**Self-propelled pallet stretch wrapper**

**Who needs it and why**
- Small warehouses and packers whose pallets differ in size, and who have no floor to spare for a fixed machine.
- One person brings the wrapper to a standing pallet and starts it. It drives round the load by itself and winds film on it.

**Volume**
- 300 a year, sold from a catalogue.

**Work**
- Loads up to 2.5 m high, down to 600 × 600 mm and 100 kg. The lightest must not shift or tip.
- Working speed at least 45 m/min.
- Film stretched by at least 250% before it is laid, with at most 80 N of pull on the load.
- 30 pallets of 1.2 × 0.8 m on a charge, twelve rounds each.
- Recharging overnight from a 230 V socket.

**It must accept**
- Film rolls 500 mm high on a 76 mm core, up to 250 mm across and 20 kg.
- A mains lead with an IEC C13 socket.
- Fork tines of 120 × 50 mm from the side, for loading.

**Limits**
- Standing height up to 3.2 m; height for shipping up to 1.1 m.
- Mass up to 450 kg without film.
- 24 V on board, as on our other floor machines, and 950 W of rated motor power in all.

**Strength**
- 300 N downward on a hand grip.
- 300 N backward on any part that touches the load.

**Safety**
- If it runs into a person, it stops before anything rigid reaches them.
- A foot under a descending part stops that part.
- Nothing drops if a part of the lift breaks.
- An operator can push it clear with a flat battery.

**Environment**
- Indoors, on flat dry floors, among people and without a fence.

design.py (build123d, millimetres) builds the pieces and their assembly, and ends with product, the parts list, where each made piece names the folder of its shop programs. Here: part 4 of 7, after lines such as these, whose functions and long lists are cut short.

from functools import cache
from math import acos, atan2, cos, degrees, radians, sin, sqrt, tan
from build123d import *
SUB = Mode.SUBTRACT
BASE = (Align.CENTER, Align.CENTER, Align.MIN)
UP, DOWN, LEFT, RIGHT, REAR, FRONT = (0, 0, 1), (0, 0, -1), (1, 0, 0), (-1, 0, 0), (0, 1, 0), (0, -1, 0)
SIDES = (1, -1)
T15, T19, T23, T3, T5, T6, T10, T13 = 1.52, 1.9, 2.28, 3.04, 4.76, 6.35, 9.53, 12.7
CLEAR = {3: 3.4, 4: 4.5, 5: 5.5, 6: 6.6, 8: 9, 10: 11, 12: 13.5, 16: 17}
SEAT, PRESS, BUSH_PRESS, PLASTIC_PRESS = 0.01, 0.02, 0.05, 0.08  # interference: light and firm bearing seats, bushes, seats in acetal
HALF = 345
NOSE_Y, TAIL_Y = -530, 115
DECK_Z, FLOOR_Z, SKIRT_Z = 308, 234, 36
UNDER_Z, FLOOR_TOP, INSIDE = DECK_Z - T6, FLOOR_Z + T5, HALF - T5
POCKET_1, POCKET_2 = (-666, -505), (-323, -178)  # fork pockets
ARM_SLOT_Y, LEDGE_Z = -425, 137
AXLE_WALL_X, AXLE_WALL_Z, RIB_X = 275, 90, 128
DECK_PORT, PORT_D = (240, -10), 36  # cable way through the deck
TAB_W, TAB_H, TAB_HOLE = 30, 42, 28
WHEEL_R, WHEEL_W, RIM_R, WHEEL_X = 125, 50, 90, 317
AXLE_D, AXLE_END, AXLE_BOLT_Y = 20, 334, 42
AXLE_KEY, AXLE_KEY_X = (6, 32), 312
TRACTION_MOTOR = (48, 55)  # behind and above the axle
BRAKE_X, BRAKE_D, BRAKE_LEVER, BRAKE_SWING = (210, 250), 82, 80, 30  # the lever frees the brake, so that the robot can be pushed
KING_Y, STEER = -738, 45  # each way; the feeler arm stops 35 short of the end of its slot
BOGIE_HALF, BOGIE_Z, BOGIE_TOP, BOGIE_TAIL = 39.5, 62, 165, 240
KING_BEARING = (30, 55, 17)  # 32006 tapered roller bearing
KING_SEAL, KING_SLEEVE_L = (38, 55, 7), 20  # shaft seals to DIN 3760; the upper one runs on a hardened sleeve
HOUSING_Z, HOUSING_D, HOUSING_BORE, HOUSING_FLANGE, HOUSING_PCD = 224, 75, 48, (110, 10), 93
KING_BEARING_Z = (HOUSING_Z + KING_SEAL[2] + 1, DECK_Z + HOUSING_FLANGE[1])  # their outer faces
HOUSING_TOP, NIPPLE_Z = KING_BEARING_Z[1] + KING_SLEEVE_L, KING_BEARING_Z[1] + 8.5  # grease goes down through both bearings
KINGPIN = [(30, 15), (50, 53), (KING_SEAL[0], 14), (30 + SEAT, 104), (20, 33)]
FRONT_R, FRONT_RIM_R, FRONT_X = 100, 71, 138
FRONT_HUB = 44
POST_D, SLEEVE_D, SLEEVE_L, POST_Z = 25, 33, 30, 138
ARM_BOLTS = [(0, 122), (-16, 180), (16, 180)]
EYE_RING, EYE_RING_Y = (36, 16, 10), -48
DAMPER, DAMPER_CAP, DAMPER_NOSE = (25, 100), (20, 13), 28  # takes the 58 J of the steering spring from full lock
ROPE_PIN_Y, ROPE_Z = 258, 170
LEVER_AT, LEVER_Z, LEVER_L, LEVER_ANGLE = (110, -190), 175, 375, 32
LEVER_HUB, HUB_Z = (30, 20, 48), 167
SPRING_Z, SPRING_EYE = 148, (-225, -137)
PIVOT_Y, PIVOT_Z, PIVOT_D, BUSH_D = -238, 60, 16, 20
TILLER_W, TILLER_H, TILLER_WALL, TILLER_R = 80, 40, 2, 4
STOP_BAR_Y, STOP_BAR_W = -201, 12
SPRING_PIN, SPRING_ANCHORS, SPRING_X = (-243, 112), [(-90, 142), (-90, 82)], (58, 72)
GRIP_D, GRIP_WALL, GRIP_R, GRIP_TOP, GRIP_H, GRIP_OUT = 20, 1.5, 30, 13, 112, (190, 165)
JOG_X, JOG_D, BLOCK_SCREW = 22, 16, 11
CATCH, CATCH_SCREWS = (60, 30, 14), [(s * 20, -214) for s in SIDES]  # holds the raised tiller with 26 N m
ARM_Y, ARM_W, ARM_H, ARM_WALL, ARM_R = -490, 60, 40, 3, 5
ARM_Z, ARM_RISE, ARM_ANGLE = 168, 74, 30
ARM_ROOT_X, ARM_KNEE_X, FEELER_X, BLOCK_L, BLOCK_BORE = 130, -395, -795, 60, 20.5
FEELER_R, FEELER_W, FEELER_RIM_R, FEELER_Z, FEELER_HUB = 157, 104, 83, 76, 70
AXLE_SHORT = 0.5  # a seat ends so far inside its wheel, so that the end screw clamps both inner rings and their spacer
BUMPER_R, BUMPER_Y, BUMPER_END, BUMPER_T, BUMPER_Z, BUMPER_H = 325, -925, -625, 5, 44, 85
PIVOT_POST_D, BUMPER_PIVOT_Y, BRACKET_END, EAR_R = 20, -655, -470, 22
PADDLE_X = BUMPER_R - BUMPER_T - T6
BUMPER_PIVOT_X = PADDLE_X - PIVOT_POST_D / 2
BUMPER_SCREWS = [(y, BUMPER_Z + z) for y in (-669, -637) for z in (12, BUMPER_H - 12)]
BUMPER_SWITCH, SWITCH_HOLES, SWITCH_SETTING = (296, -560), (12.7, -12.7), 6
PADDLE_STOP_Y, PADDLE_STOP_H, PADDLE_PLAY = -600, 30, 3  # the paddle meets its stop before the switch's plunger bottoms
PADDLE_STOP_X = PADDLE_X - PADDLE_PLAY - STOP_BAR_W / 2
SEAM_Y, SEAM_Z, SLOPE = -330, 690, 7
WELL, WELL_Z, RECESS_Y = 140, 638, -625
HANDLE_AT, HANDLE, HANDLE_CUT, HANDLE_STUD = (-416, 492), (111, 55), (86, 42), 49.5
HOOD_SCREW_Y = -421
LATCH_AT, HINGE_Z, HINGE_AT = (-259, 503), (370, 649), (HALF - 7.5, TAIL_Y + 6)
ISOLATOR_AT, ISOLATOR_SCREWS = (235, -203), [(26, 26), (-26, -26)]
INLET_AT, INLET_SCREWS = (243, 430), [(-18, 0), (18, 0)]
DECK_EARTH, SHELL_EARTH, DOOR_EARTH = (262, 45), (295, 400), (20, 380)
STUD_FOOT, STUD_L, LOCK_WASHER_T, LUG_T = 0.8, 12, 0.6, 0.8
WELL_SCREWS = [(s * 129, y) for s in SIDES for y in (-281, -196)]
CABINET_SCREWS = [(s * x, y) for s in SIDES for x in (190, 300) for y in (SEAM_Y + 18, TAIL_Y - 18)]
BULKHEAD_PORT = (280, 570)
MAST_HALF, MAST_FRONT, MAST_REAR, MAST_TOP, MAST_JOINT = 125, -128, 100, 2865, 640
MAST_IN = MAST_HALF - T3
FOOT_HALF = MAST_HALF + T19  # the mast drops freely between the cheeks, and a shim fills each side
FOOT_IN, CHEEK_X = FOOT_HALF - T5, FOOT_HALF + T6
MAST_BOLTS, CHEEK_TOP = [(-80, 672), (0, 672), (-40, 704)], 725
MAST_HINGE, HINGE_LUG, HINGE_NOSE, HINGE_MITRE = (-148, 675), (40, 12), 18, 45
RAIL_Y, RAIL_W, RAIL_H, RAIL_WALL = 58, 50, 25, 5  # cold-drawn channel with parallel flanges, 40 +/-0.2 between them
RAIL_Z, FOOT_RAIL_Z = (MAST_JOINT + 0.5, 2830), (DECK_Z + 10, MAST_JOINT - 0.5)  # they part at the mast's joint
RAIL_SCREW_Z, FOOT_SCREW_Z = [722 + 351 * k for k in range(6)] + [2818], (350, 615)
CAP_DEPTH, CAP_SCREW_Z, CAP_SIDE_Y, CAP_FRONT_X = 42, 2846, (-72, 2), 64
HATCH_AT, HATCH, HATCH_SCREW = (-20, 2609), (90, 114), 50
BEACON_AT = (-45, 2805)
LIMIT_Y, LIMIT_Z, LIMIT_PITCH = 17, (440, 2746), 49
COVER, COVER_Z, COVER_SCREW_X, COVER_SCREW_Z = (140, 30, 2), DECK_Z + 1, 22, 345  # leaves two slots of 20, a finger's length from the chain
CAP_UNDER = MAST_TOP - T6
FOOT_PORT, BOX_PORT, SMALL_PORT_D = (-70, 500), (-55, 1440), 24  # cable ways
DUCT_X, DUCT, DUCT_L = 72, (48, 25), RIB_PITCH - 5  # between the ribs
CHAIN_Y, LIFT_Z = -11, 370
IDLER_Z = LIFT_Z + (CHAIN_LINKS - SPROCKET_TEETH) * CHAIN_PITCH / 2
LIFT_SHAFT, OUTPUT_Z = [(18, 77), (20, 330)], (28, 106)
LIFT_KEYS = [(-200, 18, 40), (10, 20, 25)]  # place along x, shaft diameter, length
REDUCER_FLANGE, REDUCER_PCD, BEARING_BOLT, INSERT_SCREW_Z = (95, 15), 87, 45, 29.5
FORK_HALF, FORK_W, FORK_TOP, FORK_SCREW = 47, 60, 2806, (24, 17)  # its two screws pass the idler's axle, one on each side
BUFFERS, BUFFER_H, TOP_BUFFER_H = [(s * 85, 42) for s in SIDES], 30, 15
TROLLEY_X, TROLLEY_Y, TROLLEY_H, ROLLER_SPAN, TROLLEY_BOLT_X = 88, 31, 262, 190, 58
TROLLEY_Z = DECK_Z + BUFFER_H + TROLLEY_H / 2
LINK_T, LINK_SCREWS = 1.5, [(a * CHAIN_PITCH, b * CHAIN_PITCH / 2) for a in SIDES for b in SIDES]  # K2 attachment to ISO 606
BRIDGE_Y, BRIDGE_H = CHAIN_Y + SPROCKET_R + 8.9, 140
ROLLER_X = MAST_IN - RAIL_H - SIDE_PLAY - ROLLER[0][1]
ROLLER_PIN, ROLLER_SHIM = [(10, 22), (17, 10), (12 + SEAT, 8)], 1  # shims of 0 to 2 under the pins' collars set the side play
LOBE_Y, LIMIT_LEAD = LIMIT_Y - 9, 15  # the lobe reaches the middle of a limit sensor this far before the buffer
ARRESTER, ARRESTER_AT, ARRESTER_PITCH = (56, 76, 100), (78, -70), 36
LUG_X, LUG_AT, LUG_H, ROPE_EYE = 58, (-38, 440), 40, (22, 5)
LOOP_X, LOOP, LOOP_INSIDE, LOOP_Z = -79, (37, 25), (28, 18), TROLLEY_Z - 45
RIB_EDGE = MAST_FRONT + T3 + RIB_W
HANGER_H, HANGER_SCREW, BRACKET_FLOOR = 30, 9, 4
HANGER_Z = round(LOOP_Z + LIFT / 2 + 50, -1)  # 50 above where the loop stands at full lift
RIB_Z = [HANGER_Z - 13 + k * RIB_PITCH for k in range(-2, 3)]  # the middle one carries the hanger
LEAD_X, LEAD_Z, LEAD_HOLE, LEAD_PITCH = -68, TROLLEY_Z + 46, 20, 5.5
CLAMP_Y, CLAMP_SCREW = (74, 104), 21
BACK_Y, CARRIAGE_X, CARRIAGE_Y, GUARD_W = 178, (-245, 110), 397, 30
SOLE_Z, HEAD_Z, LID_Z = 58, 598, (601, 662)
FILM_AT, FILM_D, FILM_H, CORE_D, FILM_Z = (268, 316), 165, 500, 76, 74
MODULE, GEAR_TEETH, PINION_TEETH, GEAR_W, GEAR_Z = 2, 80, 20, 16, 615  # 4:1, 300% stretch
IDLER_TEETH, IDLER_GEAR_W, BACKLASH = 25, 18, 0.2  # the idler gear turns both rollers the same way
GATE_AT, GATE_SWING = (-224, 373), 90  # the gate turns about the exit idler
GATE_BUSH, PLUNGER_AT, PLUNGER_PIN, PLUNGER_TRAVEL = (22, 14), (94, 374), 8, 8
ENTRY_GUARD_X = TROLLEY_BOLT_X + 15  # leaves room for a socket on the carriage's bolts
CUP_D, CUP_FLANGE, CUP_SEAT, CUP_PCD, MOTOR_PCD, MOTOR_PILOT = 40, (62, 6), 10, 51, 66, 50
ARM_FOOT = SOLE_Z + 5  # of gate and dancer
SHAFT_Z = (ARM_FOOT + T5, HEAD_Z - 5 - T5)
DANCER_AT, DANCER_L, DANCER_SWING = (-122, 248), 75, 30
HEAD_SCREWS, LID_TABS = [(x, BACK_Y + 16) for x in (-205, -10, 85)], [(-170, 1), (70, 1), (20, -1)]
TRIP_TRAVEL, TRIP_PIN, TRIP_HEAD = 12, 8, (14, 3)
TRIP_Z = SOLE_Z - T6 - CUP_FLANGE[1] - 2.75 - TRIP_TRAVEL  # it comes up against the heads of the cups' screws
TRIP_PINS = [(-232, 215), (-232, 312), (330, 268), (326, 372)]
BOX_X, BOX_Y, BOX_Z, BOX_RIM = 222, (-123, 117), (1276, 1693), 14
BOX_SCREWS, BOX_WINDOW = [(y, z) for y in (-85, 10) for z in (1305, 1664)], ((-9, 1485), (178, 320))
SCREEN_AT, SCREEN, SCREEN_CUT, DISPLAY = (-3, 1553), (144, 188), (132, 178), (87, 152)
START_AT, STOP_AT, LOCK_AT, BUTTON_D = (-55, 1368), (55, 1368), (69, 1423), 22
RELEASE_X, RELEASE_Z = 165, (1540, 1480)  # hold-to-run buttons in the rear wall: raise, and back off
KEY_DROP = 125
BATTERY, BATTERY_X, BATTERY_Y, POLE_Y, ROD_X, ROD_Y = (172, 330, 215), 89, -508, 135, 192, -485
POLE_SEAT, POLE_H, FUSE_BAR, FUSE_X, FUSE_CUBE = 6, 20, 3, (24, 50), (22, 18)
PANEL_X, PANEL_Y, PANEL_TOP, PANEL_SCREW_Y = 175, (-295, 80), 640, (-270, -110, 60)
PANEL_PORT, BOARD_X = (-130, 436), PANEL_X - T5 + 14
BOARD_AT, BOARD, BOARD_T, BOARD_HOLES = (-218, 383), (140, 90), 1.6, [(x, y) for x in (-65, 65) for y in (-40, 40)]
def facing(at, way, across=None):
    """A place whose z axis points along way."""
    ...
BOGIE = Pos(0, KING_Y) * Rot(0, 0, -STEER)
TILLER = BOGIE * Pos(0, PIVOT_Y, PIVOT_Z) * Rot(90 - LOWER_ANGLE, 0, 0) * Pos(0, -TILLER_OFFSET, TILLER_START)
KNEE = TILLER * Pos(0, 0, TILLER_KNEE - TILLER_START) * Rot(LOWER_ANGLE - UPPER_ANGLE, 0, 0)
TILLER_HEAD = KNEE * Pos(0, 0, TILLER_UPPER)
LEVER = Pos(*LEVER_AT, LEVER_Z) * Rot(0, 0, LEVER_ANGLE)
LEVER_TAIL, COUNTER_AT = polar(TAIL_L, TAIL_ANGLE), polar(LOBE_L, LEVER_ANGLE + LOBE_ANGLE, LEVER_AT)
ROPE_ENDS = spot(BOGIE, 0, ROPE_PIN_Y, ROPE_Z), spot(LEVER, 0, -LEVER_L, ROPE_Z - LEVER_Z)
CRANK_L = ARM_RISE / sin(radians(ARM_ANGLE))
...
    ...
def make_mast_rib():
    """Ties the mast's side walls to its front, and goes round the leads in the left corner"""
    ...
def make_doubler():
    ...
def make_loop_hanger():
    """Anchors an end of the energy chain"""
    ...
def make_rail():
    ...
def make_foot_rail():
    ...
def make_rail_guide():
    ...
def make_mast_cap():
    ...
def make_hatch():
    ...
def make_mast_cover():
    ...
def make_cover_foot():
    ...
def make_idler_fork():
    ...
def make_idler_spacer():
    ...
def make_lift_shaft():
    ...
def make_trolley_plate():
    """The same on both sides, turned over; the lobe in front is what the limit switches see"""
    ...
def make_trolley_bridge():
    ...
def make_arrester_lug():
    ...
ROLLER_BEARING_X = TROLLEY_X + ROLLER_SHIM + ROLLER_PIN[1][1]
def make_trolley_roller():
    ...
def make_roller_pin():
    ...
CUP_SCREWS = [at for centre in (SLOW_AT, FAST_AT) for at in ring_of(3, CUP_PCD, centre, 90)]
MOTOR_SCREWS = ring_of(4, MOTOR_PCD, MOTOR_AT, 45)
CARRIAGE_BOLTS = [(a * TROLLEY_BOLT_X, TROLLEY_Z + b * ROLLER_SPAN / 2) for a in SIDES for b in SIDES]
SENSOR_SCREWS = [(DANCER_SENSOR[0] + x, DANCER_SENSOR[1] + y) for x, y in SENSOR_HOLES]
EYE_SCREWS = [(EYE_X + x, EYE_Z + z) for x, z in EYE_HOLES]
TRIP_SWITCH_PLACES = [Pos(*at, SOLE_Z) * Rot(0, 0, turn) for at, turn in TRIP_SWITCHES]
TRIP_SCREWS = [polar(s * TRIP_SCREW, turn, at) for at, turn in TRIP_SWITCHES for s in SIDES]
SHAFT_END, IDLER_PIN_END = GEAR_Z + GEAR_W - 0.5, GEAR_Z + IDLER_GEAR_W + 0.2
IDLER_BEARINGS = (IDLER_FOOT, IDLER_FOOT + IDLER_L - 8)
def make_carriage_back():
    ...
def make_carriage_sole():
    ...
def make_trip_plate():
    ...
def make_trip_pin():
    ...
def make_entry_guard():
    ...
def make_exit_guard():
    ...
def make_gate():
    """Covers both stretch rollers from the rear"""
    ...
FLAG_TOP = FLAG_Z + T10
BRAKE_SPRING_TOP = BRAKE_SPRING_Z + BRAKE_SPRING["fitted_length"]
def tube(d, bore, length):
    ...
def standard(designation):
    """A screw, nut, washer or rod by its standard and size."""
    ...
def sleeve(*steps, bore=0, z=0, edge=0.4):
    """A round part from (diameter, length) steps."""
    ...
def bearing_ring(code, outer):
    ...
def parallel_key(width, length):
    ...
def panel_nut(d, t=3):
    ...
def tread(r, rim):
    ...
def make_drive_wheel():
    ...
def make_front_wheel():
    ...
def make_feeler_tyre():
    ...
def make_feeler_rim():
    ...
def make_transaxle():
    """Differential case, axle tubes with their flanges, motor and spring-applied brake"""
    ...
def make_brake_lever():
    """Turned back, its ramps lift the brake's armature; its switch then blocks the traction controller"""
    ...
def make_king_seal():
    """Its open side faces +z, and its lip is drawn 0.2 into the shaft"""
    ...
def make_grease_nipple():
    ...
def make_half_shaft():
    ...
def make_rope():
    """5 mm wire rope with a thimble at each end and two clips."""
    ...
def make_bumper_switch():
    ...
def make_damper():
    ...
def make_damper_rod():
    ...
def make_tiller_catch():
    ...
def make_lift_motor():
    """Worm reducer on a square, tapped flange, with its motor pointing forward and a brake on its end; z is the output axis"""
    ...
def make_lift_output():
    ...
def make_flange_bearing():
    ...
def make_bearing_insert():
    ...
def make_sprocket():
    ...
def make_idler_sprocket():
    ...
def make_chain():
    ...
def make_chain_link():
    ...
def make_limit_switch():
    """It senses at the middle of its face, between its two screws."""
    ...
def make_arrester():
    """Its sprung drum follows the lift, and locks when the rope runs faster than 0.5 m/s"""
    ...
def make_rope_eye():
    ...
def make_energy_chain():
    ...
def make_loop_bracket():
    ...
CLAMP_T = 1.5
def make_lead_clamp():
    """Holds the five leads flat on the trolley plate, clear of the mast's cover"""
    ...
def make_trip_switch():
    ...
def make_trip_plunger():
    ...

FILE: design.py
def make_isolator_knob():
    with BuildPart() as p:
        boss(50, (0, 0, 25), UP, 4)
        extrude(Plane.YZ * polygon([(-27, 27), (27, 27), (27, 44, 5), (-27, 38, 5)]), 7, both=True)
    return p.part


def make_inlet():  # IEC 60320 C14
    with BuildPart() as p:
        block(-22, 22, -17, 17, 0, 3)
        block(-13.5, 13.5, -15.5, 15.5, -28, 0)
        block(-12, 12, -4, 12, -14, 3, SUB)
        drill(CLEAR[3], UP, 3, *INLET_SCREWS)
    return p.part


SCREEN_SIDE, CLIP_DEPTH = (SCREEN_CUT[1] - 1) / 2, -T15 - 7

def make_screen():
    with BuildPart() as p:
        with BuildSketch():
            RectangleRounded(*SCREEN, 4)
        extrude(amount=7)
        chamfer(p.edges().group_by(Axis.Z)[-1], 2)
        with BuildSketch():
            RectangleRounded(SCREEN_CUT[0] - 1, 2 * SCREEN_SIDE, 1)
        extrude(amount=-32)
        block(-DISPLAY[0] / 2, DISPLAY[0] / 2, -DISPLAY[1] / 2, DISPLAY[1] / 2, 4, 7, SUB)
        for s in SIDES:
            drill(3, (0, -s, 0), 8, (0, s * SCREEN_SIDE, CLIP_DEPTH))
    return p.part


def make_screen_clip():
    with BuildPart() as p:
        Box(20, 14, 10, align=BASE)
        Hole(CLEAR[3] / 2)
    return p.part


def make_key():
    with BuildPart() as p:
        with BuildSketch(Plane.YZ):
            with Locations((0, -4)):
                Circle(10)
            contour([(-3, -12), (3, -12), (3, -28), (5, -29), (5, -40), (-3, -40)])
            holes(3.2, (0, 0))
        extrude(amount=1, both=True)
    return p.part


def make_cable_duct():
    w, deep = DUCT
    with BuildPart() as p:
        block(-w / 2, w / 2, 0, deep, 0, DUCT_L)
        block(1.5 - w / 2, w / 2 - 1.5, 1.5, deep, 0, DUCT_L, SUB)
    return p.part


def cable_bush(d, length):
    return sleeve((d + PRESS, length), (d + 4, 1.5), bore=d - 3, z=-length)


def slab(x, y, z):
    with BuildPart() as p:
        Box(x, y, z, align=BASE)
    return p.part


def make_beacon_lens():
    with BuildPart() as p:
        revolve(Plane.XZ * polygon([(31, 12), (36, 12), (36, 30), (33, 30), (32, 48, 9), (0, 48), (0, 46), (29, 46, 7), (31, 28)]), Axis.Z)
    return p.part


def make_mushroom():
    with BuildPart() as p:
        revolve(Plane.XZ * polygon([(0, 14), (10, 14), (10, 20), (20, 20), (20, 32, 5), (0, 34)]), Axis.Z)
    return p.part


# ---------------------------------------------------------------- places

def outward(x, points, sides=SIDES):
    """Places at (y, z) on the faces x and -x, pointing out."""
    return [facing((s * x, y, z), (s, 0, 0)) for s in sides for y, z in points]


def inward(x, points, sides=SIDES):
    return [facing((s * x, y, z), (-s, 0, 0)) for s in sides for y, z in points]


def upward(z, points):
    return [Pos(x, y, z) for x, y in points]


def downward(z, points):
    return [facing((x, y, z), DOWN) for x, y in points]


def rearward(y, points, way=REAR):
    return [facing((x, y, z), way) for x, z in points]


def on(place, places):
    return [place * p for p in places]


def lifted(places, *heights):
    return [p * Pos(0, 0, z) for p in places for z in heights]


def both_sides(x, t, frame=Pos()):
    """Places of a flat piece of thickness t whose outer faces lie at x and -x."""
    return [frame * Pos(x - t, 0), frame * Pos(-x, 0)]


def meshing(at, teeth, other_at, other_teeth, other_turn=0):
    """The angle at which a gear stands in mesh with another."""
    line = degrees(atan2(at[1] - other_at[1], at[0] - other_at[0]))
    return (line + 180 + (line - other_turn) * other_teeth / teeth + 180 / teeth) % (360 / teeth)


DRIVE_WHEELS = outward(WHEEL_X, [(0, WHEEL_R)])
FRONT_WHEELS = on(BOGIE, outward(FRONT_X, [(0, FRONT_R)]))
FEELER = Pos(FEELER_X, ARM_Y, FEELER_Z)
ARM_TOP = ARM_Z + ARM_RISE + ARM_H / 2
INNER_ARM = facing((ARM_ROOT_X, ARM_Y, ARM_Z), RIGHT, FRONT)
ARM_CRANK = INNER_ARM * Pos(0, 0, INNER_ARM_L) * Rot(-ARM_ANGLE, 0, 0)
OUTER_ARM = ARM_CRANK * Pos(0, 0, CRANK_L) * Rot(ARM_ANGLE, 0, 0)
ROPE = Location(Plane(origin=ROPE_ENDS[0], x_dir=ROPE_ENDS[1] - ROPE_ENDS[0], z_dir=UP))
BUMPER_PIVOTS = [(s * BUMPER_PIVOT_X, BUMPER_PIVOT_Y) for s in SIDES]
POST_FOOT = SKIRT_Z + T3 + 0.5
STOP_POSTS = upward(POST_Z, POSTS)
LIFT_AXIS, IDLER_AXIS = (facing((0, CHAIN_Y, z), LEFT) for z in (LIFT_Z, IDLER_Z))
LIFT_MOTOR = facing((-CHEEK_X, CHAIN_Y, LIFT_Z), RIGHT, FRONT)
ROLLER_AXES = outward(0, [(RAIL_Y, TROLLEY_Z + s * ROLLER_SPAN / 2) for s in SIDES])
BRAKE_AXIS = Pos(BRAKE_X[1], TRACTION_MOTOR[0], WHEEL_R + TRACTION_MOTOR[1])
HANGERS = [(RIB_EDGE + T5, HANGER_Z), (LOBE_Y, TROLLEY_Z)]
LEAD_CLAMPS = [facing((T6 - TROLLEY_X, y, LEAD_Z), LEFT) for y in CLAMP_Y]
ARRESTER_EYE = facing((LUG_X + T6, *LUG_AT), LEFT)
IDLER_GEAR_TURN = meshing(IDLER_GEAR_AT, IDLER_TEETH, SLOW_AT, GEAR_TEETH)
IDLER_GEAR = Pos(*IDLER_GEAR_AT) * Rot(0, 0, IDLER_GEAR_TURN)
DRUMS = [Pos(*SLOW_AT), Pos(*FAST_AT) * Rot(0, 0, meshing(FAST_AT, PINION_TEETH, IDLER_GEAR_AT, IDLER_TEETH, IDLER_GEAR_TURN))]
GEAR_AXES = [*DRUMS, Pos(*MOTOR_AT) * Rot(0, 0, meshing(MOTOR_AT, PINION_TEETH, SLOW_AT, GEAR_TEETH))]
IDLERS = upward(0, [ENTRY_AT, MIDDLE_AT, GATE_AT, DANCER_ROLLER_AT])
GATE_LATCHES = upward(SHAFT_Z[0], [PLUNGER_AT]) + downward(SHAFT_Z[1], [PLUNGER_AT])
ARM_LEVELS = (ARM_FOOT, SHAFT_Z[1])
LATCHES = [facing((s * HALF, *LATCH_AT), (s, 0, 0), FRONT) for s in SIDES]
HINGES = [Pos(s * HINGE_AT[0], HINGE_AT[1], z) * Rot(0, 90 - s * 90, 0) for s in SIDES for z in HINGE_Z]
HANDLES = [facing((s * HALF, *HANDLE_AT), (s, 0, 0), (0, s, 0)) for s in SIDES]
BOX_FACE = facing((BOX_X, 0, 0), LEFT)
LOCK, START, STOP, SCREEN_PLACE = (BOX_FACE * Pos(*at) for at in (LOCK_AT, START_AT, STOP_AT, SCREEN_AT))
SCREEN_CLIPS = [SCREEN_PLACE * facing((0, s * SCREEN_SIDE, CLIP_DEPTH), (0, s, 0)) for s in SIDES]
RELEASE_BUTTONS = rearward(BOX_Y[1], [(RELEASE_X, z) for z in RELEASE_Z])
KEY_AT = (BOX_X + 17, STOP_AT[0] + 8, STOP_AT[1] - KEY_DROP)
BEACON = facing((BEACON_AT[0], MAST_FRONT, BEACON_AT[1]), FRONT)
INLET = facing((INLET_AT[0], TAIL_Y, INLET_AT[1]), REAR, RIGHT)
PANEL_FACE = facing((PANEL_X, 0, 0), LEFT)
LARGE_PORTS = [Pos(*DECK_PORT, DECK_Z), *rearward(SEAM_Y + T15, [BULKHEAD_PORT]), *outward(PANEL_X, [FOOT_PORT], [1]), *inward(FOOT_IN, [FOOT_PORT], [1])]
JOG_BUTTONS = [TILLER_HEAD * Pos(s * JOG_X, 0, T19) for s in SIDES]
BATTERIES = upward(DECK_Z, [(s * BATTERY_X, BATTERY_Y) for s in SIDES])
BATTERY_TOP = DECK_Z + T19 + BATTERY[2]
HOOD_TABS = [Pos(0, NOSE_Y - HALF + T15 + 0.35, DECK_Z), *[Pos(s * (HALF - T15), HOOD_SCREW_Y, DECK_Z) * Rot(0, 0, s * 90) for s in SIDES]]
HATCH_TABS = [Pos(MAST_IN, *at) * Rot(0, 0, 90) * Rot(0, 90 + s * 90, 0) * Pos(0, 0, -TAB_HOLE) for s, at in zip(SIDES, HATCH_SCREWS)]
LID_TAB_PLACES = [Pos(x, CARRIAGE_Y - T15 - 0.1 if s > 0 else BACK_Y + T15 + 0.1, HEAD_TOP) * Rot(0, 0, 90 + s * 90) for x, s in LID_TABS]
POLES = upward(BATTERY_TOP + POLE_SEAT, [(a * BATTERY_X, BATTERY_Y + b * POLE_Y) for a in SIDES for b in SIDES])  # the first is plus
EARTH_STUDS = rearward(TAIL_Y - T15, [SHELL_EARTH], FRONT) + inward(HALF - T23, [DOOR_EARTH], [1]) + upward(DECK_Z, [DECK_EARTH])
TURNED_OVER = Rot(180, 0, 0)


def behind(place, depth):
    return place * Pos(0, 0, -depth) * TURNED_OVER


# A screw in a tapped hole of anything that turns or shakes is set with thread locker; the joins name only its thread
FASTENERS = {
    "Axle bolt": ("ISO4017 M10x16", outward(AXLE_WALL_X, [(s * AXLE_BOLT_Y, WHEEL_R) for s in SIDES])),
    "Drive wheel washer": ("DIN440 M8 washer", outward(AXLE_END + 1, [(0, WHEEL_R)])),
    "Drive wheel screw": ("ISO7380 M8x20", outward(AXLE_END + 4, [(0, WHEEL_R)])),
    "Housing screw": ("ISO4762 M6x16", upward(DECK_Z + HOUSING_FLANGE[1], HOUSING_SCREWS)),
    "Kingpin washer": ("ISO7089 M20", [Pos(0, KING_Y, HOUSING_TOP)]),
    "Kingpin nut": ("ISO7040 M20", [Pos(0, KING_Y, HOUSING_TOP + 3)]),
    "Hub washer": ("ISO7093 M8 washer", [*lifted(FRONT_WHEELS, FRONT_HUB / 2), behind(FEELER, FEELER_HUB / 2)]),
    "Hub screw": ("ISO7380 M8x16", [*lifted(FRONT_WHEELS, FRONT_HUB / 2 + 2), behind(FEELER, FEELER_HUB / 2 + 2)]),
    "Arm bolt": ("ISO4017 M10x35", on(BOGIE, upward(BOGIE_TOP + T10, ARM_BOLTS))),
    "Arm nut": ("ISO7040 M10", on(BOGIE, downward(BOGIE_TOP - T10, ARM_BOLTS))),
    "Feeler washer": ("ISO7089 M20", upward(ARM_TOP, [(FEELER_X, ARM_Y)]) + downward(ARM_TOP - ARM_H, [(FEELER_X, ARM_Y)])),
    "Feeler nut": ("ISO4035 M20", upward(ARM_TOP + 3, [(FEELER_X, ARM_Y)]) + downward(ARM_TOP - ARM_H - 3, [(FEELER_X, ARM_Y)])),
    "Feeler set screw": ("ISO4026 M8x16", [facing((FEELER_X, ARM_Y - 26, ARM_TOP - ARM_H / 2), FRONT)]),
    "Pivot set screw": ("ISO4026 M6x8", [BOGIE * facing((0, PIVOT_Y, PIVOT_Z - PIVOT_D / 2 + 0.05 - 8), DOWN)]),
    "Spring pin": ("ISO4762 M8x40", on(BOGIE, outward(TILLER_W / 2 + 40, [SPRING_PIN]))),
    "Spring pin nut": ("ISO4035 M8", on(BOGIE, outward(TILLER_W / 2 + T6, [SPRING_PIN]))),
    "Upper anchor": ("ISO4762 M8x35", on(BOGIE, outward(SPRING_X[0] + 9, SPRING_ANCHORS[:1]))),
    "Lower anchor": ("ISO4762 M8x50", on(BOGIE, outward(SPRING_X[1] + 9, SPRING_ANCHORS[1:]))),
    "Anchor nut": ("ISO4035 M8", on(BOGIE, outward(BOGIE_HALF, SPRING_ANCHORS))),
    "Block screw": ("ISO7380 M4x8", on(TILLER_HEAD, [facing((0, s * TILLER_H / 2, -BLOCK_SCREW), (0, s, 0)) for s in SIDES])),
    "Catch screw": ("ISO4762 M5x20", on(BOGIE, downward(BOGIE_TOP - T10 - CATCH[2], CATCH_SCREWS))),
    "Lever washer": ("DIN440 M8 washer", downward(HUB_Z - 2.3, [LEVER_AT])),
    "Lever screw": ("ISO7380 M8x16", downward(HUB_Z - 5.3, [LEVER_AT])),
    "Lever pin": ("ISO4762 M12x55", on(LEVER, downward(T10 - 55, [LEVER_TAIL]))),
    "Lever pin nut": ("ISO4035 M12", on(LEVER, downward(0, [LEVER_TAIL]))),
    "Draw screw": ("ISO4017 M8x140", outward(AXLE_WALL_X, DRAW_SCREWS, [-1])),  # turned from outside, through the wheel arch
    "Draw nut": ("ISO4032 M8", inward(AXLE_WALL_X - T5, DRAW_SCREWS, [-1])),
    "Pocket screw": ("ISO7380 M6x8", outward(HALF + T3, POCKET_SCREWS)),
    "Bumper screw": ("ISO7380 M5x12", outward(BUMPER_R, BUMPER_SCREWS)),
    "Bumper pivot screw": ("ISO7380 M8x16", upward(POST_FOOT + PIVOT_POST_L + PIVOT_BUSH_L, BUMPER_PIVOTS) + downward(POST_FOOT - PIVOT_BUSH_L, BUMPER_PIVOTS)),
    "Switch screw": ("ISO7380 M4x12", downward(SKIRT_Z, [(s * BUMPER_SWITCH[0], BUMPER_SWITCH[1] + y) for s in SIDES for y in SWITCH_HOLES])),
    "Mast bolt": ("ISO7380 M10x25", outward(CHEEK_X, MAST_BOLTS)),
    "Hinge bolt": ("ISO7380 M10x20", outward(CHEEK_X, [MAST_HINGE])),
    "Rail screw": ("ISO7380 M5x8", outward(MAST_HALF, [(RAIL_Y, z) for z in RAIL_SCREW_Z])),
    "Foot rail screw": ("ISO7380 M5x16", outward(CHEEK_X, [(RAIL_Y, z) for z in FOOT_SCREW_Z])),
    "Cap screw": ("ISO7380 M6x10", outward(MAST_HALF, [(y, CAP_SCREW_Z) for y in CAP_SIDE_Y])
                  + rearward(MAST_FRONT, [(s * CAP_FRONT_X, CAP_SCREW_Z) for s in SIDES], FRONT)),
    "Mast cover screw": ("ISO7380 M6x8", rearward(MAST_REAR, [(s * COVER_SCREW_X, z) for s in SIDES for z in (COVER_SCREW_Z, CAP_SCREW_Z)])),
    "Cover foot screw": ("ISO4762 M6x12", upward(DECK_Z + T6, COVER_FOOT_SCREWS)),
    "Hatch screw": ("ISO7380 M6x12", outward(MAST_HALF + T15, HATCH_SCREWS, [1])),
    "Lower limit screw": ("ISO7380 M5x20", outward(CHEEK_X, LIMIT_SCREWS[0], [1])),
    "Upper limit screw": ("ISO7380 M5x14", outward(MAST_HALF, LIMIT_SCREWS[1], [1])),
    "Lift shaft washer": ("DIN440 M6 washer", [LIFT_MOTOR * Pos(0, 0, OUTPUT_Z[1])]),
    "Lift shaft screw": ("ISO4762 M6x12", [LIFT_MOTOR * Pos(0, 0, OUTPUT_Z[1] + 2)]),
    "Insert set screw": ("ISO4026 M6x5", [facing((CHEEK_X + INSERT_SCREW_Z, CHAIN_Y + 15, LIFT_Z), REAR)]),
    "Reducer bolt": ("ISO4017 M8x25", inward(FOOT_IN, REDUCER_SCREWS, [-1])),
    "Flange bearing screw": ("ISO4762 M10x35", outward(CHEEK_X + 11, BEARING_SCREWS, [1])),
    "Flange bearing nut": ("ISO7040 M10", inward(FOOT_IN, BEARING_SCREWS, [1])),
    "Sprocket set screw": ("ISO4026 M6x10", [facing((16, CHAIN_Y + 22.5, LIFT_Z), REAR)]),
    "Idler bolt": ("ISO4017 M16x120", outward(FORK_HALF, [(CHAIN_Y, IDLER_Z)], [-1])),  # its head is on the side of the carriage's leads
    "Idler nut": ("ISO7040 M16", outward(FORK_HALF, [(CHAIN_Y, IDLER_Z)], [1])),
    "Tension screw": ("ISO4017 M8x180", upward(MAST_TOP, FORK_SCREWS)),  # the chain is tensioned, or let down for folding, from above
    "Tension lock nut": ("ISO4032 M8", upward(FORK_TOP, FORK_SCREWS)),
    "Arrester screw": ("ISO7380 M8x20", upward(MAST_TOP, ARRESTER_SCREWS)),
    "Arrester bolt": ("ISO4017 M8x25", lifted([ARRESTER_EYE], ROPE_EYE[1])),
    "Arrester nut": ("ISO7040 M8", [behind(ARRESTER_EYE, T6)]),
    "Hanger screw": ("ISO7380 M4x8", rearward(HANGERS[0][0] + BRACKET_FLOOR, [(LOOP_X + s * HANGER_SCREW, HANGER_Z) for s in SIDES])
                     + rearward(LOBE_Y - T5 - BRACKET_FLOOR, [(LOOP_X + s * HANGER_SCREW, TROLLEY_Z) for s in SIDES], FRONT)),
    "Lead clamp screw": ("ISO7380 M4x8", [p * Pos(0, s * CLAMP_SCREW, CLAMP_T) for p in LEAD_CLAMPS for s in SIDES]),
    "Roller nut": ("ISO7040 M10", [p * Pos(0, 0, TROLLEY_X - T6) * TURNED_OVER for p in ROLLER_AXES]),
    "Link screw": ("ISO4762 M4x8", rearward(BRIDGE_Y - LINK_T, [(x, TROLLEY_Z + z) for x, z in LINK_SCREWS], FRONT)),
    "Carriage bolt": ("ISO4017 M8x20", rearward(BACK_Y + T3, CARRIAGE_BOLTS)),
    "Carriage nut": ("ISO7040 M8", rearward(BACK_Y - T6, CARRIAGE_BOLTS, FRONT)),
    "Head screw": ("ISO7380 M6x20", upward(HEAD_TOP, HEAD_SCREWS)),
    "Head nut": ("ISO7040 M6", downward(HEAD_Z - T3, HEAD_SCREWS)),
    "Foot cup screw": ("ISO7380 M5x12", downward(SOLE_Z - T6 - CUP_FLANGE[1], CUP_SCREWS)),
    "Head cup screw": ("ISO7380 M5x12", upward(HEAD_TOP + CUP_FLANGE[1], CUP_SCREWS)),
    "Motor screw": ("ISO7380 M5x16", upward(HEAD_TOP, MOTOR_SCREWS)),
    "Gear washer": ("DIN440 M6 washer", lifted(GEAR_AXES, GEAR_Z + GEAR_W) + lifted([IDLER_GEAR], IDLER_PIN_END)),
    "Gear screw": ("ISO4762 M6x12", lifted(GEAR_AXES, GEAR_Z + GEAR_W + 2) + lifted([IDLER_GEAR], IDLER_PIN_END + 2)),
    "Idler foot screw": ("ISO7380 M5x25", downward(SOLE_Z - T6, [GATE_AT])),
    "Idler head screw": ("ISO7380 M5x25", upward(HEAD_TOP, [GATE_AT])),
    "Gate screw": ("ISO7380 M5x12", downward(ARM_FOOT, [ENTRY_AT, MIDDLE_AT]) + upward(SHAFT_Z[1] + T5, [ENTRY_AT, MIDDLE_AT])),
    "Gate stop": ("ISO4762 M8x8", upward(SOLE_Z, GATE_STOPS) + downward(HEAD_Z, GATE_STOPS)),
    "Trip screw": ("ISO7380 M5x10", downward(TRIP_Z - T23, TRIP_PINS)),
    "Trip switch screw": ("ISO7380 M4x14", downward(SOLE_Z - T6, TRIP_SCREWS)),
    "Dancer screw": ("ISO7380 M5x12", downward(ARM_FOOT, [DANCER_ROLLER_AT]) + upward(SHAFT_Z[1] + T5, [DANCER_ROLLER_AT])),
    "Flag washer": ("ISO7093 M5 washer", upward(FLAG_TOP, [DANCER_AT])),
    "Flag screw": ("ISO4762 M5x10", upward(FLAG_TOP + 1.2, [DANCER_AT])),
    "Flag stop": ("ISO4762 M6x8", upward(HEAD_TOP, FLAG_STOPS)),
    "Sensor screw": ("ISO4762 M4x16", upward(HEAD_TOP + 10, SENSOR_SCREWS)),
    "Photocell screw": ("ISO4762 M3x16", rearward(BACK_Y + T3 + 12, EYE_SCREWS)),
    "Lid screw": ("ISO7380 M6x8", [p * facing((0, -T15 - 0.1, TAB_HOLE), FRONT) for p in LID_TAB_PLACES]),
    "Spindle bolt": ("ISO4017 M12x25", downward(SOLE_Z - T6, [FILM_AT])),
    "Spindle washer": ("ISO7093 M12 washer", upward(BRAKE_SPRING_TOP, [FILM_AT])),
    "Spindle nut": ("ISO7040 M12", upward(BRAKE_SPRING_TOP + 3, [FILM_AT])),
    "Cabinet screw": ("ISO4762 M6x8", upward(DECK_Z + T15, CABINET_SCREWS)),
    "Well screw": ("ISO7380 M5x8", upward(WELL_Z, WELL_SCREWS)),
    "Hood screw": ("ISO7380 M6x8", [facing((0, NOSE_Y - HALF, DECK_Z + TAB_HOLE), FRONT), *outward(HALF, [(HOOD_SCREW_Y, DECK_Z + TAB_HOLE)])]),
    "Handle nut": ("ISO4032 M4", [behind(p * Pos(s * HANDLE_STUD, 0), T15) for p in HANDLES for s in SIDES]),
    "Cam washer": ("ISO7093 M5 washer", [behind(p, 12.2) for p in (*LATCHES, LOCK)]),
    "Cam screw": ("ISO4762 M5x8", [behind(p, 13.4) for p in (*LATCHES, LOCK)]),
    "Isolator screw": ("TAPPING 2.9x19", on(ISOLATOR, upward(15, ISOLATOR_SCREWS))),
    "Inlet screw": ("TAPPING 2.9x9.5", on(INLET, upward(3, INLET_SCREWS))),
    "Box nut": ("CLINCH M6", outward(MAST_HALF + T15, BOX_SCREWS, [1])),
    "Box screw": ("ISO7380 M6x10", inward(MAST_IN, BOX_SCREWS, [1])),
    "Screen screw": ("ISO4762 M3x16", lifted(SCREEN_CLIPS, 10)),
    "Panel screw": ("ISO4762 M6x12", upward(DECK_Z + T5, PANEL_SCREWS)),
    "Unit screw": ("ISO4762 M4x8", outward(PANEL_X + 2, UNIT_SCREWS, [1])),
    "Mounting rail screw": ("ISO7380 M4x6", outward(PANEL_X + 1, DIN_SCREWS, [1])),
    "Standoff": ("STANDOFF M3x14", outward(PANEL_X - T5, BOARD_POSTS, [1])),
    "Board screw": ("ISO4762 M3x8", outward(BOARD_X + BOARD_T, BOARD_POSTS, [1])),
    "Charger screw": ("ISO4762 M5x8", upward(DECK_Z + 2, CHARGER_SCREWS)),
    "Battery rod": ("ROD M6x235", upward(UNDER_Z + 235, RODS)),
    "Battery nut": ("ISO7040 M6", upward(BATTERY_TOP + T19, RODS)),
    "Pole nut": ("ISO4032 M8", lifted(POLES[:1], FUSE_BAR) + POLES[1:]),
    "Earth nut": ("ISO4032 M5", lifted(EARTH_STUDS, STUD_FOOT + LUG_T + LOCK_WASHER_T)),
}

BEARINGS = {
    "Kingpin bearing": ("32006", upward(KING_BEARING_Z[0], [(0, KING_Y)]) + downward(KING_BEARING_Z[1], [(0, KING_Y)])),
    "Wheel bearing": ("6204", lifted(FRONT_WHEELS, -FRONT_HUB / 2, FRONT_HUB / 2 - 14)),
    "Feeler bearing": ("6203", lifted([FEELER], -FEELER_HUB / 2, FEELER_HUB / 2 - 12)),
    "Roller bearing": ("6001", lifted(ROLLER_AXES, ROLLER_BEARING_X)),
    "Drum bearing": ("6002", lifted(DRUMS, SOLE_Z - CUP_SEAT, HEAD_Z)),
    "Idler bearing": ("6000", lifted(IDLERS, *IDLER_BEARINGS)),
    "Gear bearing": ("6001", lifted([IDLER_GEAR], GEAR_Z, GEAR_Z + IDLER_GEAR_W - 8)),
}


def placed(piece, places):
    return [p * piece for p in places]


def fasteners(name):
    return placed(standard(FASTENERS[name][0]), FASTENERS[name][1])


def rings(name, outer):
    return placed(bearing_ring(BEARINGS[name][0], outer), BEARINGS[name][1])


if __name__ == "__main__":
    assembly = Compound(children=[
        Pos(0, 0, UNDER_Z) * make_deck(),  # Deck-1
        Pos(0, 0, FLOOR_Z) * make_floor(),  # Floor-1
        Pos(INSIDE, 0) * make_left_side(),  # Left side-1
        Pos(-HALF, 0) * make_right_side(),  # Right side-1
        Pos(0, NOSE_Y, FLOOR_TOP) * make_nose_band(),  # Nose band-1
        Pos(0, POCKET_1[0], FLOOR_TOP) * make_front_web(),  # Front web-1
        *placed(make_cross_web(), upward(FLOOR_TOP, [(0, POCKET_1[1] + T3), (0, POCKET_2[0]), (0, POCKET_2[1] + T3)])),  # Cross web
        Pos(0, TAIL_Y) * make_rear_plate(),  # Rear plate-1
        *placed(make_axle_wall(), both_sides(AXLE_WALL_X, T5)),  # Axle wall
        *placed(make_deck_rib(), both_sides(RIB_X, T5)),  # Deck rib
        DAMPER_SEAT * make_damper_bracket(),  # Damper bracket-1
        *placed(make_cover_tab(), HOOD_TABS + LID_TAB_PLACES + HATCH_TABS),  # Cover tab
        *placed(make_battery_tray(), BATTERIES),  # Battery tray
        *placed(make_pocket_cover(), both_sides(HALF + T3, T3)),  # Pocket cover

        *placed(make_bumper_bracket(), [Pos(s * INSIDE, 0, (SKIRT_Z + LEDGE_Z) / 2) * Rot(0, 90 - s * 90, 0) for s in SIDES]),  # Bumper bracket
        *placed(make_paddle_stop(), [Pos(s * PADDLE_STOP_X, PADDLE_STOP_Y, SKIRT_Z + T3) for s in SIDES]),  # Paddle stop
        *placed(make_stop_post(), STOP_POSTS),  # Stop post
        *placed(make_stop_sleeve(), lifted(STOP_POSTS, 2)),  # Stop sleeve
        Pos(*LEVER_AT, HUB_Z - 2.3) * make_lever_post(),  # Lever post-1
        Pos(0, 0, WHEEL_R) * make_transaxle(),  # Transaxle-1
        BRAKE_AXIS * make_brake_lever(),  # Brake lever-1
        *placed(make_axle_shim(), both_sides(AXLE_WALL_X - T5, T15, Pos(0, 0, WHEEL_R))),  # Axle shim
        *placed(make_half_shaft(), DRIVE_WHEELS),  # Half shaft
        *placed(parallel_key(*AXLE_KEY), [p * Pos(AXLE_D / 2 - 3.5, 0, AXLE_KEY_X - WHEEL_X) for p in DRIVE_WHEELS]),  # Axle key
        *placed(make_drive_wheel(), DRIVE_WHEELS),  # Drive wheel
        *placed(tread(WHEEL_R, RIM_R), DRIVE_WHEELS),  # Drive tyre
        Pos(0, 0, BUMPER_Z) * make_bumper(),  # Bumper-1
        *placed(make_paddle(), both_sides(PADDLE_X + T6, T6)),  # Paddle
        *placed(make_pivot_post(), upward(POST_FOOT, BUMPER_PIVOTS)),  # Pivot post
        *placed(make_pivot_bush(), upward(POST_FOOT + PIVOT_POST_L, BUMPER_PIVOTS) + downward(POST_FOOT, BUMPER_PIVOTS)),  # Pivot bush
        *placed(make_bumper_switch(), [Pos(s * BUMPER_SWITCH[0], BUMPER_SWITCH[1], SKIRT_Z + T3) * Rot(0, 0, 90 - s * 90) for s in SIDES]),  # Bumper switch
        Pos(0, KING_Y, HOUSING_Z) * make_kingpin_housing(),  # Kingpin housing-1
        *placed(make_king_seal(), downward(HOUSING_Z + KING_SEAL[2], [(0, KING_Y)]) + downward(HOUSING_TOP, [(0, KING_Y)])),  # Kingpin seal
        Pos(0, KING_Y, KING_BEARING_Z[1]) * sleeve((KING_SEAL[0], KING_SLEEVE_L), bore=KING_BEARING[0]),  # Kingpin sleeve-1
        facing((HOUSING_D / 2, KING_Y, NIPPLE_Z), LEFT) * make_grease_nipple(),  # Grease nipple-1
        BOGIE * Pos(0, 0, BOGIE_TOP - KINGPIN[0][1]) * make_kingpin(),  # Kingpin-1
        BOGIE * Pos(0, 0, BOGIE_TOP - T10) * make_bogie_top(),  # Bogie top-1
        *placed(make_bogie_side(), both_sides(BOGIE_HALF, T6, BOGIE)),  # Bogie side
        BOGIE * Pos(0, BOGIE_TAIL) * make_bogie_tail(),  # Bogie tail-1
        BOGIE * Pos(0, EYE_RING_Y, BOGIE_TOP) * make_bogie_eye(),  # Bogie eye-1
        BOGIE * Pos(0, 0, BOGIE_TOP - T10) * make_tiller_catch(),  # Tiller catch-1
        BOGIE * facing((0, 0, FRONT_R), LEFT) * make_front_axle(),  # Front axle-1
        *placed(make_front_wheel(), FRONT_WHEELS),  # Front wheel
        *placed(make_wheel_spacer(), FRONT_WHEELS),  # Wheel spacer
        *placed(tread(FRONT_R, FRONT_RIM_R), FRONT_WHEELS),  # Front tyre
        BOGIE * facing((0, PIVOT_Y, PIVOT_Z), LEFT, DOWN) * make_tiller_boss(),  # Tiller boss-1
        BOGIE * facing((0, PIVOT_Y, PIVOT_Z), LEFT) * make_tiller_pin(),  # Tiller pin-1
        *placed(make_tiller_cheek(), both_sides(TILLER_W / 2 + T6, T6, BOGIE)),  # Tiller cheek
        *placed(make_tiller_bush(), on(BOGIE, outward(TILLER_W / 2, [(PIVOT_Y, PIVOT_Z)]))),  # Tiller bush
        BOGIE * facing((0, STOP_BAR_Y, BOGIE_Z - STOP_BAR_W / 2), LEFT) * make_stop_bar(),  # Stop bar-1
        TILLER * make_lower_tiller(),  # Lower tiller-1
        KNEE * make_upper_tiller(),  # Upper tiller-1
        *placed(make_grip(), [TILLER_HEAD * Rot(0, 0, a) * Pos(TILLER_W / 2, 0, -GRIP_TOP) for a in (0, 180)]),  # Grip
        TILLER_HEAD * make_button_plate(),  # Button plate-1
        TILLER_HEAD * make_button_block(),  # Button block-1
        *placed(sleeve((JOG_D, 24), (19, 2), (13, 1.5), z=-24), JOG_BUTTONS),  # Jog button
        *placed(panel_nut(JOG_D), [behind(p, T19) for p in JOG_BUTTONS]),  # Jog nut
        *placed(make_tiller_spring(), [spring[0] for spring in TILLER_COILS]),  # Tiller spring
        BOGIE * Pos(0, 0, BOGIE_TOP) * make_arm_plate(),  # Arm plate-1
        INNER_ARM * make_inner_arm(),  # Inner arm-1
        facing((STRIKER_X, ARM_Y + ARM_W / 2, ARM_Z), REAR, DOWN) * make_striker(),  # Striker-1
        ARM_CRANK * make_arm_crank(),  # Arm crank-1
        OUTER_ARM * make_outer_arm(),  # Outer arm-1
        Pos(FEELER_X, ARM_Y, ARM_TOP - ARM_H / 2) * make_arm_block(),  # Arm block-1
        FEELER * Pos(0, 0, AXLE_SHORT - FEELER_HUB / 2) * make_feeler_axle(),  # Feeler axle-1
        FEELER * make_feeler_spacer(),  # Feeler spacer-1
        FEELER * make_feeler_rim(),  # Feeler rim-1
        FEELER * make_feeler_tyre(),  # Feeler tyre-1
        LEVER * make_spring_lever(),  # Spring lever-1
        Pos(*LEVER_AT, HUB_Z) * make_lever_hub(),  # Lever hub-1
        *placed(sleeve((LEVER_HUB[1] + BUSH_PRESS, 18), (24, 2), bore=16, z=-18), upward(HUB_Z + LEVER_HUB[2], [LEVER_AT]) + downward(HUB_Z, [LEVER_AT])),  # Lever bush
        ROPE * make_rope(),  # Rope-1
        *placed(sleeve((8, 13), (10, 10), (16, 7), z=-13), [BOGIE * Pos(0, ROPE_PIN_Y, BOGIE_TOP), LEVER * Pos(0, -LEVER_L) * TURNED_OVER]),  # Rope pin
        STEER_COIL[0] * make_steering_spring(),  # Steering spring-1
        Pos(*SPRING_EYE, SPRING_Z) * make_draw_bar(),  # Draw bar-1
        Pos(*COUNTER_AT, LEVER_Z + T10 + 3) * sleeve((12, 65)),  # Corner switch-1
        *placed(panel_nut(12), upward(FLOOR_TOP, [COUNTER_AT]) + downward(FLOOR_Z, [COUNTER_AT])),  # Corner nut
        DAMPER_PLACE * make_damper(),  # Damper-1
        DAMPER_PLACE * make_damper_rod(),  # Damper rod-1
        behind(DAMPER_SEAT, T10) * panel_nut(DAMPER[0], 8),  # Damper nut-1
        make_mast_foot(),  # Mast foot-1
        Pos(FOOT_HALF, 0) * make_left_mast_cheek(),  # Left mast cheek-1
        Pos(-CHEEK_X, 0) * make_right_mast_cheek(),  # Right mast cheek-1
        make_mast(),  # Mast-1
        *placed(make_doubler(), both_sides(MAST_IN, T13)),  # Doubler
        *placed(make_hinge_lug(), [facing((s * HINGE_LUG_X, HINGE_LUG_Y, MAST_HINGE[1]), REAR, (0, 0, s)) for s in SIDES]),  # Hinge lug
        *placed(make_mast_rib(), lifted([Pos()], *RIB_Z)),  # Mast rib
        *placed(make_mast_shim(), both_sides(FOOT_HALF, T19)),  # Mast shim
        *placed(make_loop_hanger(), [Pos(LOOP_X, y, z) for y, z in HANGERS]),  # Loop hanger
        Pos(LOOP_X, 0) * make_energy_chain(),  # Energy chain-1
        Pos(LOOP_X, LOBE_Y - T5, TROLLEY_Z) * make_loop_bracket(),  # Loop bracket-1
        *placed(make_lead_clamp(), LEAD_CLAMPS),  # Lead clamp
        *placed(make_rail(), [Pos(s * MAST_IN, RAIL_Y, RAIL_Z[0]) * Rot(0, 0, s * 90) for s in SIDES]),  # Rail
        *placed(make_foot_rail(), [Pos(s * FOOT_IN, RAIL_Y, FOOT_RAIL_Z[0]) * Rot(0, 0, s * 90) for s in SIDES]),  # Foot rail
        *placed(make_rail_guide(), [Pos(s * FOOT_IN, RAIL_Y - RAIL_W / 2 - T10 / 2) * Rot(0, 0, 90 - s * 90) for s in SIDES]),  # Rail guide
        Pos(*ARRESTER_AT, CAP_UNDER) * make_arrester(),  # Arrester-1
        ARRESTER_EYE * make_rope_eye(),  # Arrester eye-1
        Pos(LUG_X, 0) * make_arrester_lug(),  # Arrester lug-1
        Pos(0, 0, MAST_TOP) * make_mast_cap(),  # Mast cap-1
        Pos(MAST_HALF, *HATCH_AT) * make_hatch(),  # Hatch-1
        Pos(0, MAST_REAR, COVER_Z) * Rot(0, 0, 180) * make_mast_cover(),  # Mast cover-1
        make_cover_foot(),  # Cover foot-1
        BEACON * sleeve((BUTTON_D, 14), (70, 12), (62, 8), z=-14),  # Beacon-1
        BEACON * make_beacon_lens(),  # Beacon lens-1
        *placed(sleeve((6, 6), (20, BUFFER_H), z=-6), upward(DECK_Z, BUFFERS)),  # Buffer
        *placed(sleeve((6, 6), (20, TOP_BUFFER_H), z=-6), downward(CAP_UNDER, BUFFERS)),  # Top buffer
        *placed(make_limit_switch(), [facing((x, LIMIT_Y, z), RIGHT) for x, z in zip((FOOT_IN, MAST_IN), LIMIT_Z)]),  # Limit switch
        LIFT_MOTOR * make_lift_motor(),  # Lift motor-1
        LIFT_MOTOR * make_lift_output(),  # Lift output-1
        LIFT_AXIS * make_lift_shaft(),  # Lift shaft-1
        LIFT_AXIS * Pos(LIFT_KEYS[0][1] / 2 - 3.5, 0, LIFT_KEYS[0][0]) * parallel_key(6, LIFT_KEYS[0][2]),  # Reducer key-1
        LIFT_AXIS * Pos(LIFT_KEYS[1][1] / 2 - 3.5, 0, LIFT_KEYS[1][0]) * parallel_key(6, LIFT_KEYS[1][2]),  # Sprocket key-1
        LIFT_AXIS * make_sprocket(),  # Sprocket-1
        LIFT_AXIS * Pos(0, 0, CHEEK_X) * make_flange_bearing(),  # Flange bearing-1
        LIFT_AXIS * Pos(0, 0, CHEEK_X) * make_bearing_insert(),  # Flange bearing ring-1
        Pos(0, CHAIN_Y, LIFT_Z) * make_chain(),  # Chain-1
        Pos(0, CHAIN_Y, FORK_TOP) * make_idler_fork(),  # Idler fork-1
        IDLER_AXIS * make_idler_sprocket(),  # Idler sprocket-1
        IDLER_AXIS * sleeve((24, 18), bore=16.2, z=-9),  # Idler sprocket ring-1
        *placed(make_idler_spacer(), outward(9, [(CHAIN_Y, IDLER_Z)])),  # Idler spacer
        *placed(make_trolley_plate(), [Pos(0, 0, TROLLEY_Z) * Rot(0, a, 0) for a in (0, 180)]),  # Trolley plate
        Pos(0, BRIDGE_Y, TROLLEY_Z) * make_trolley_bridge(),  # Trolley bridge-1
        Pos(0, 0, TROLLEY_Z) * make_chain_link(),  # Chain link-1
        *placed(make_roller_pin(), lifted(ROLLER_AXES, TROLLEY_X + ROLLER_SHIM)),  # Roller pin
        *placed(tube(16, 10.1, ROLLER_SHIM), lifted(ROLLER_AXES, TROLLEY_X)),  # Roller shim
        *placed(make_trolley_roller(), lifted(ROLLER_AXES, ROLLER_X)),  # Trolley roller
        make_carriage_back(),  # Carriage back-1
        Pos(0, 0, SOLE_Z) * make_carriage_sole(),  # Carriage sole-1
        Pos(ENTRY_GUARD_X, 0) * make_entry_guard(),  # Entry guard-1
        Pos(FAST_AT[0], 0) * make_exit_guard(),  # Exit guard-1
        Pos(0, 0, TRIP_Z) * make_trip_plate(),  # Trip plate-1
        *placed(make_trip_pin(), downward(SOLE_Z + TRIP_HEAD[1], TRIP_PINS)),  # Trip pin
        *placed(make_trip_switch(), TRIP_SWITCH_PLACES),  # Trip switch
        *placed(make_trip_plunger(), TRIP_SWITCH_PLACES),  # Trip plunger
        Pos(0, 0, SHAFT_Z[0]) * make_gate(),  # Gate-1
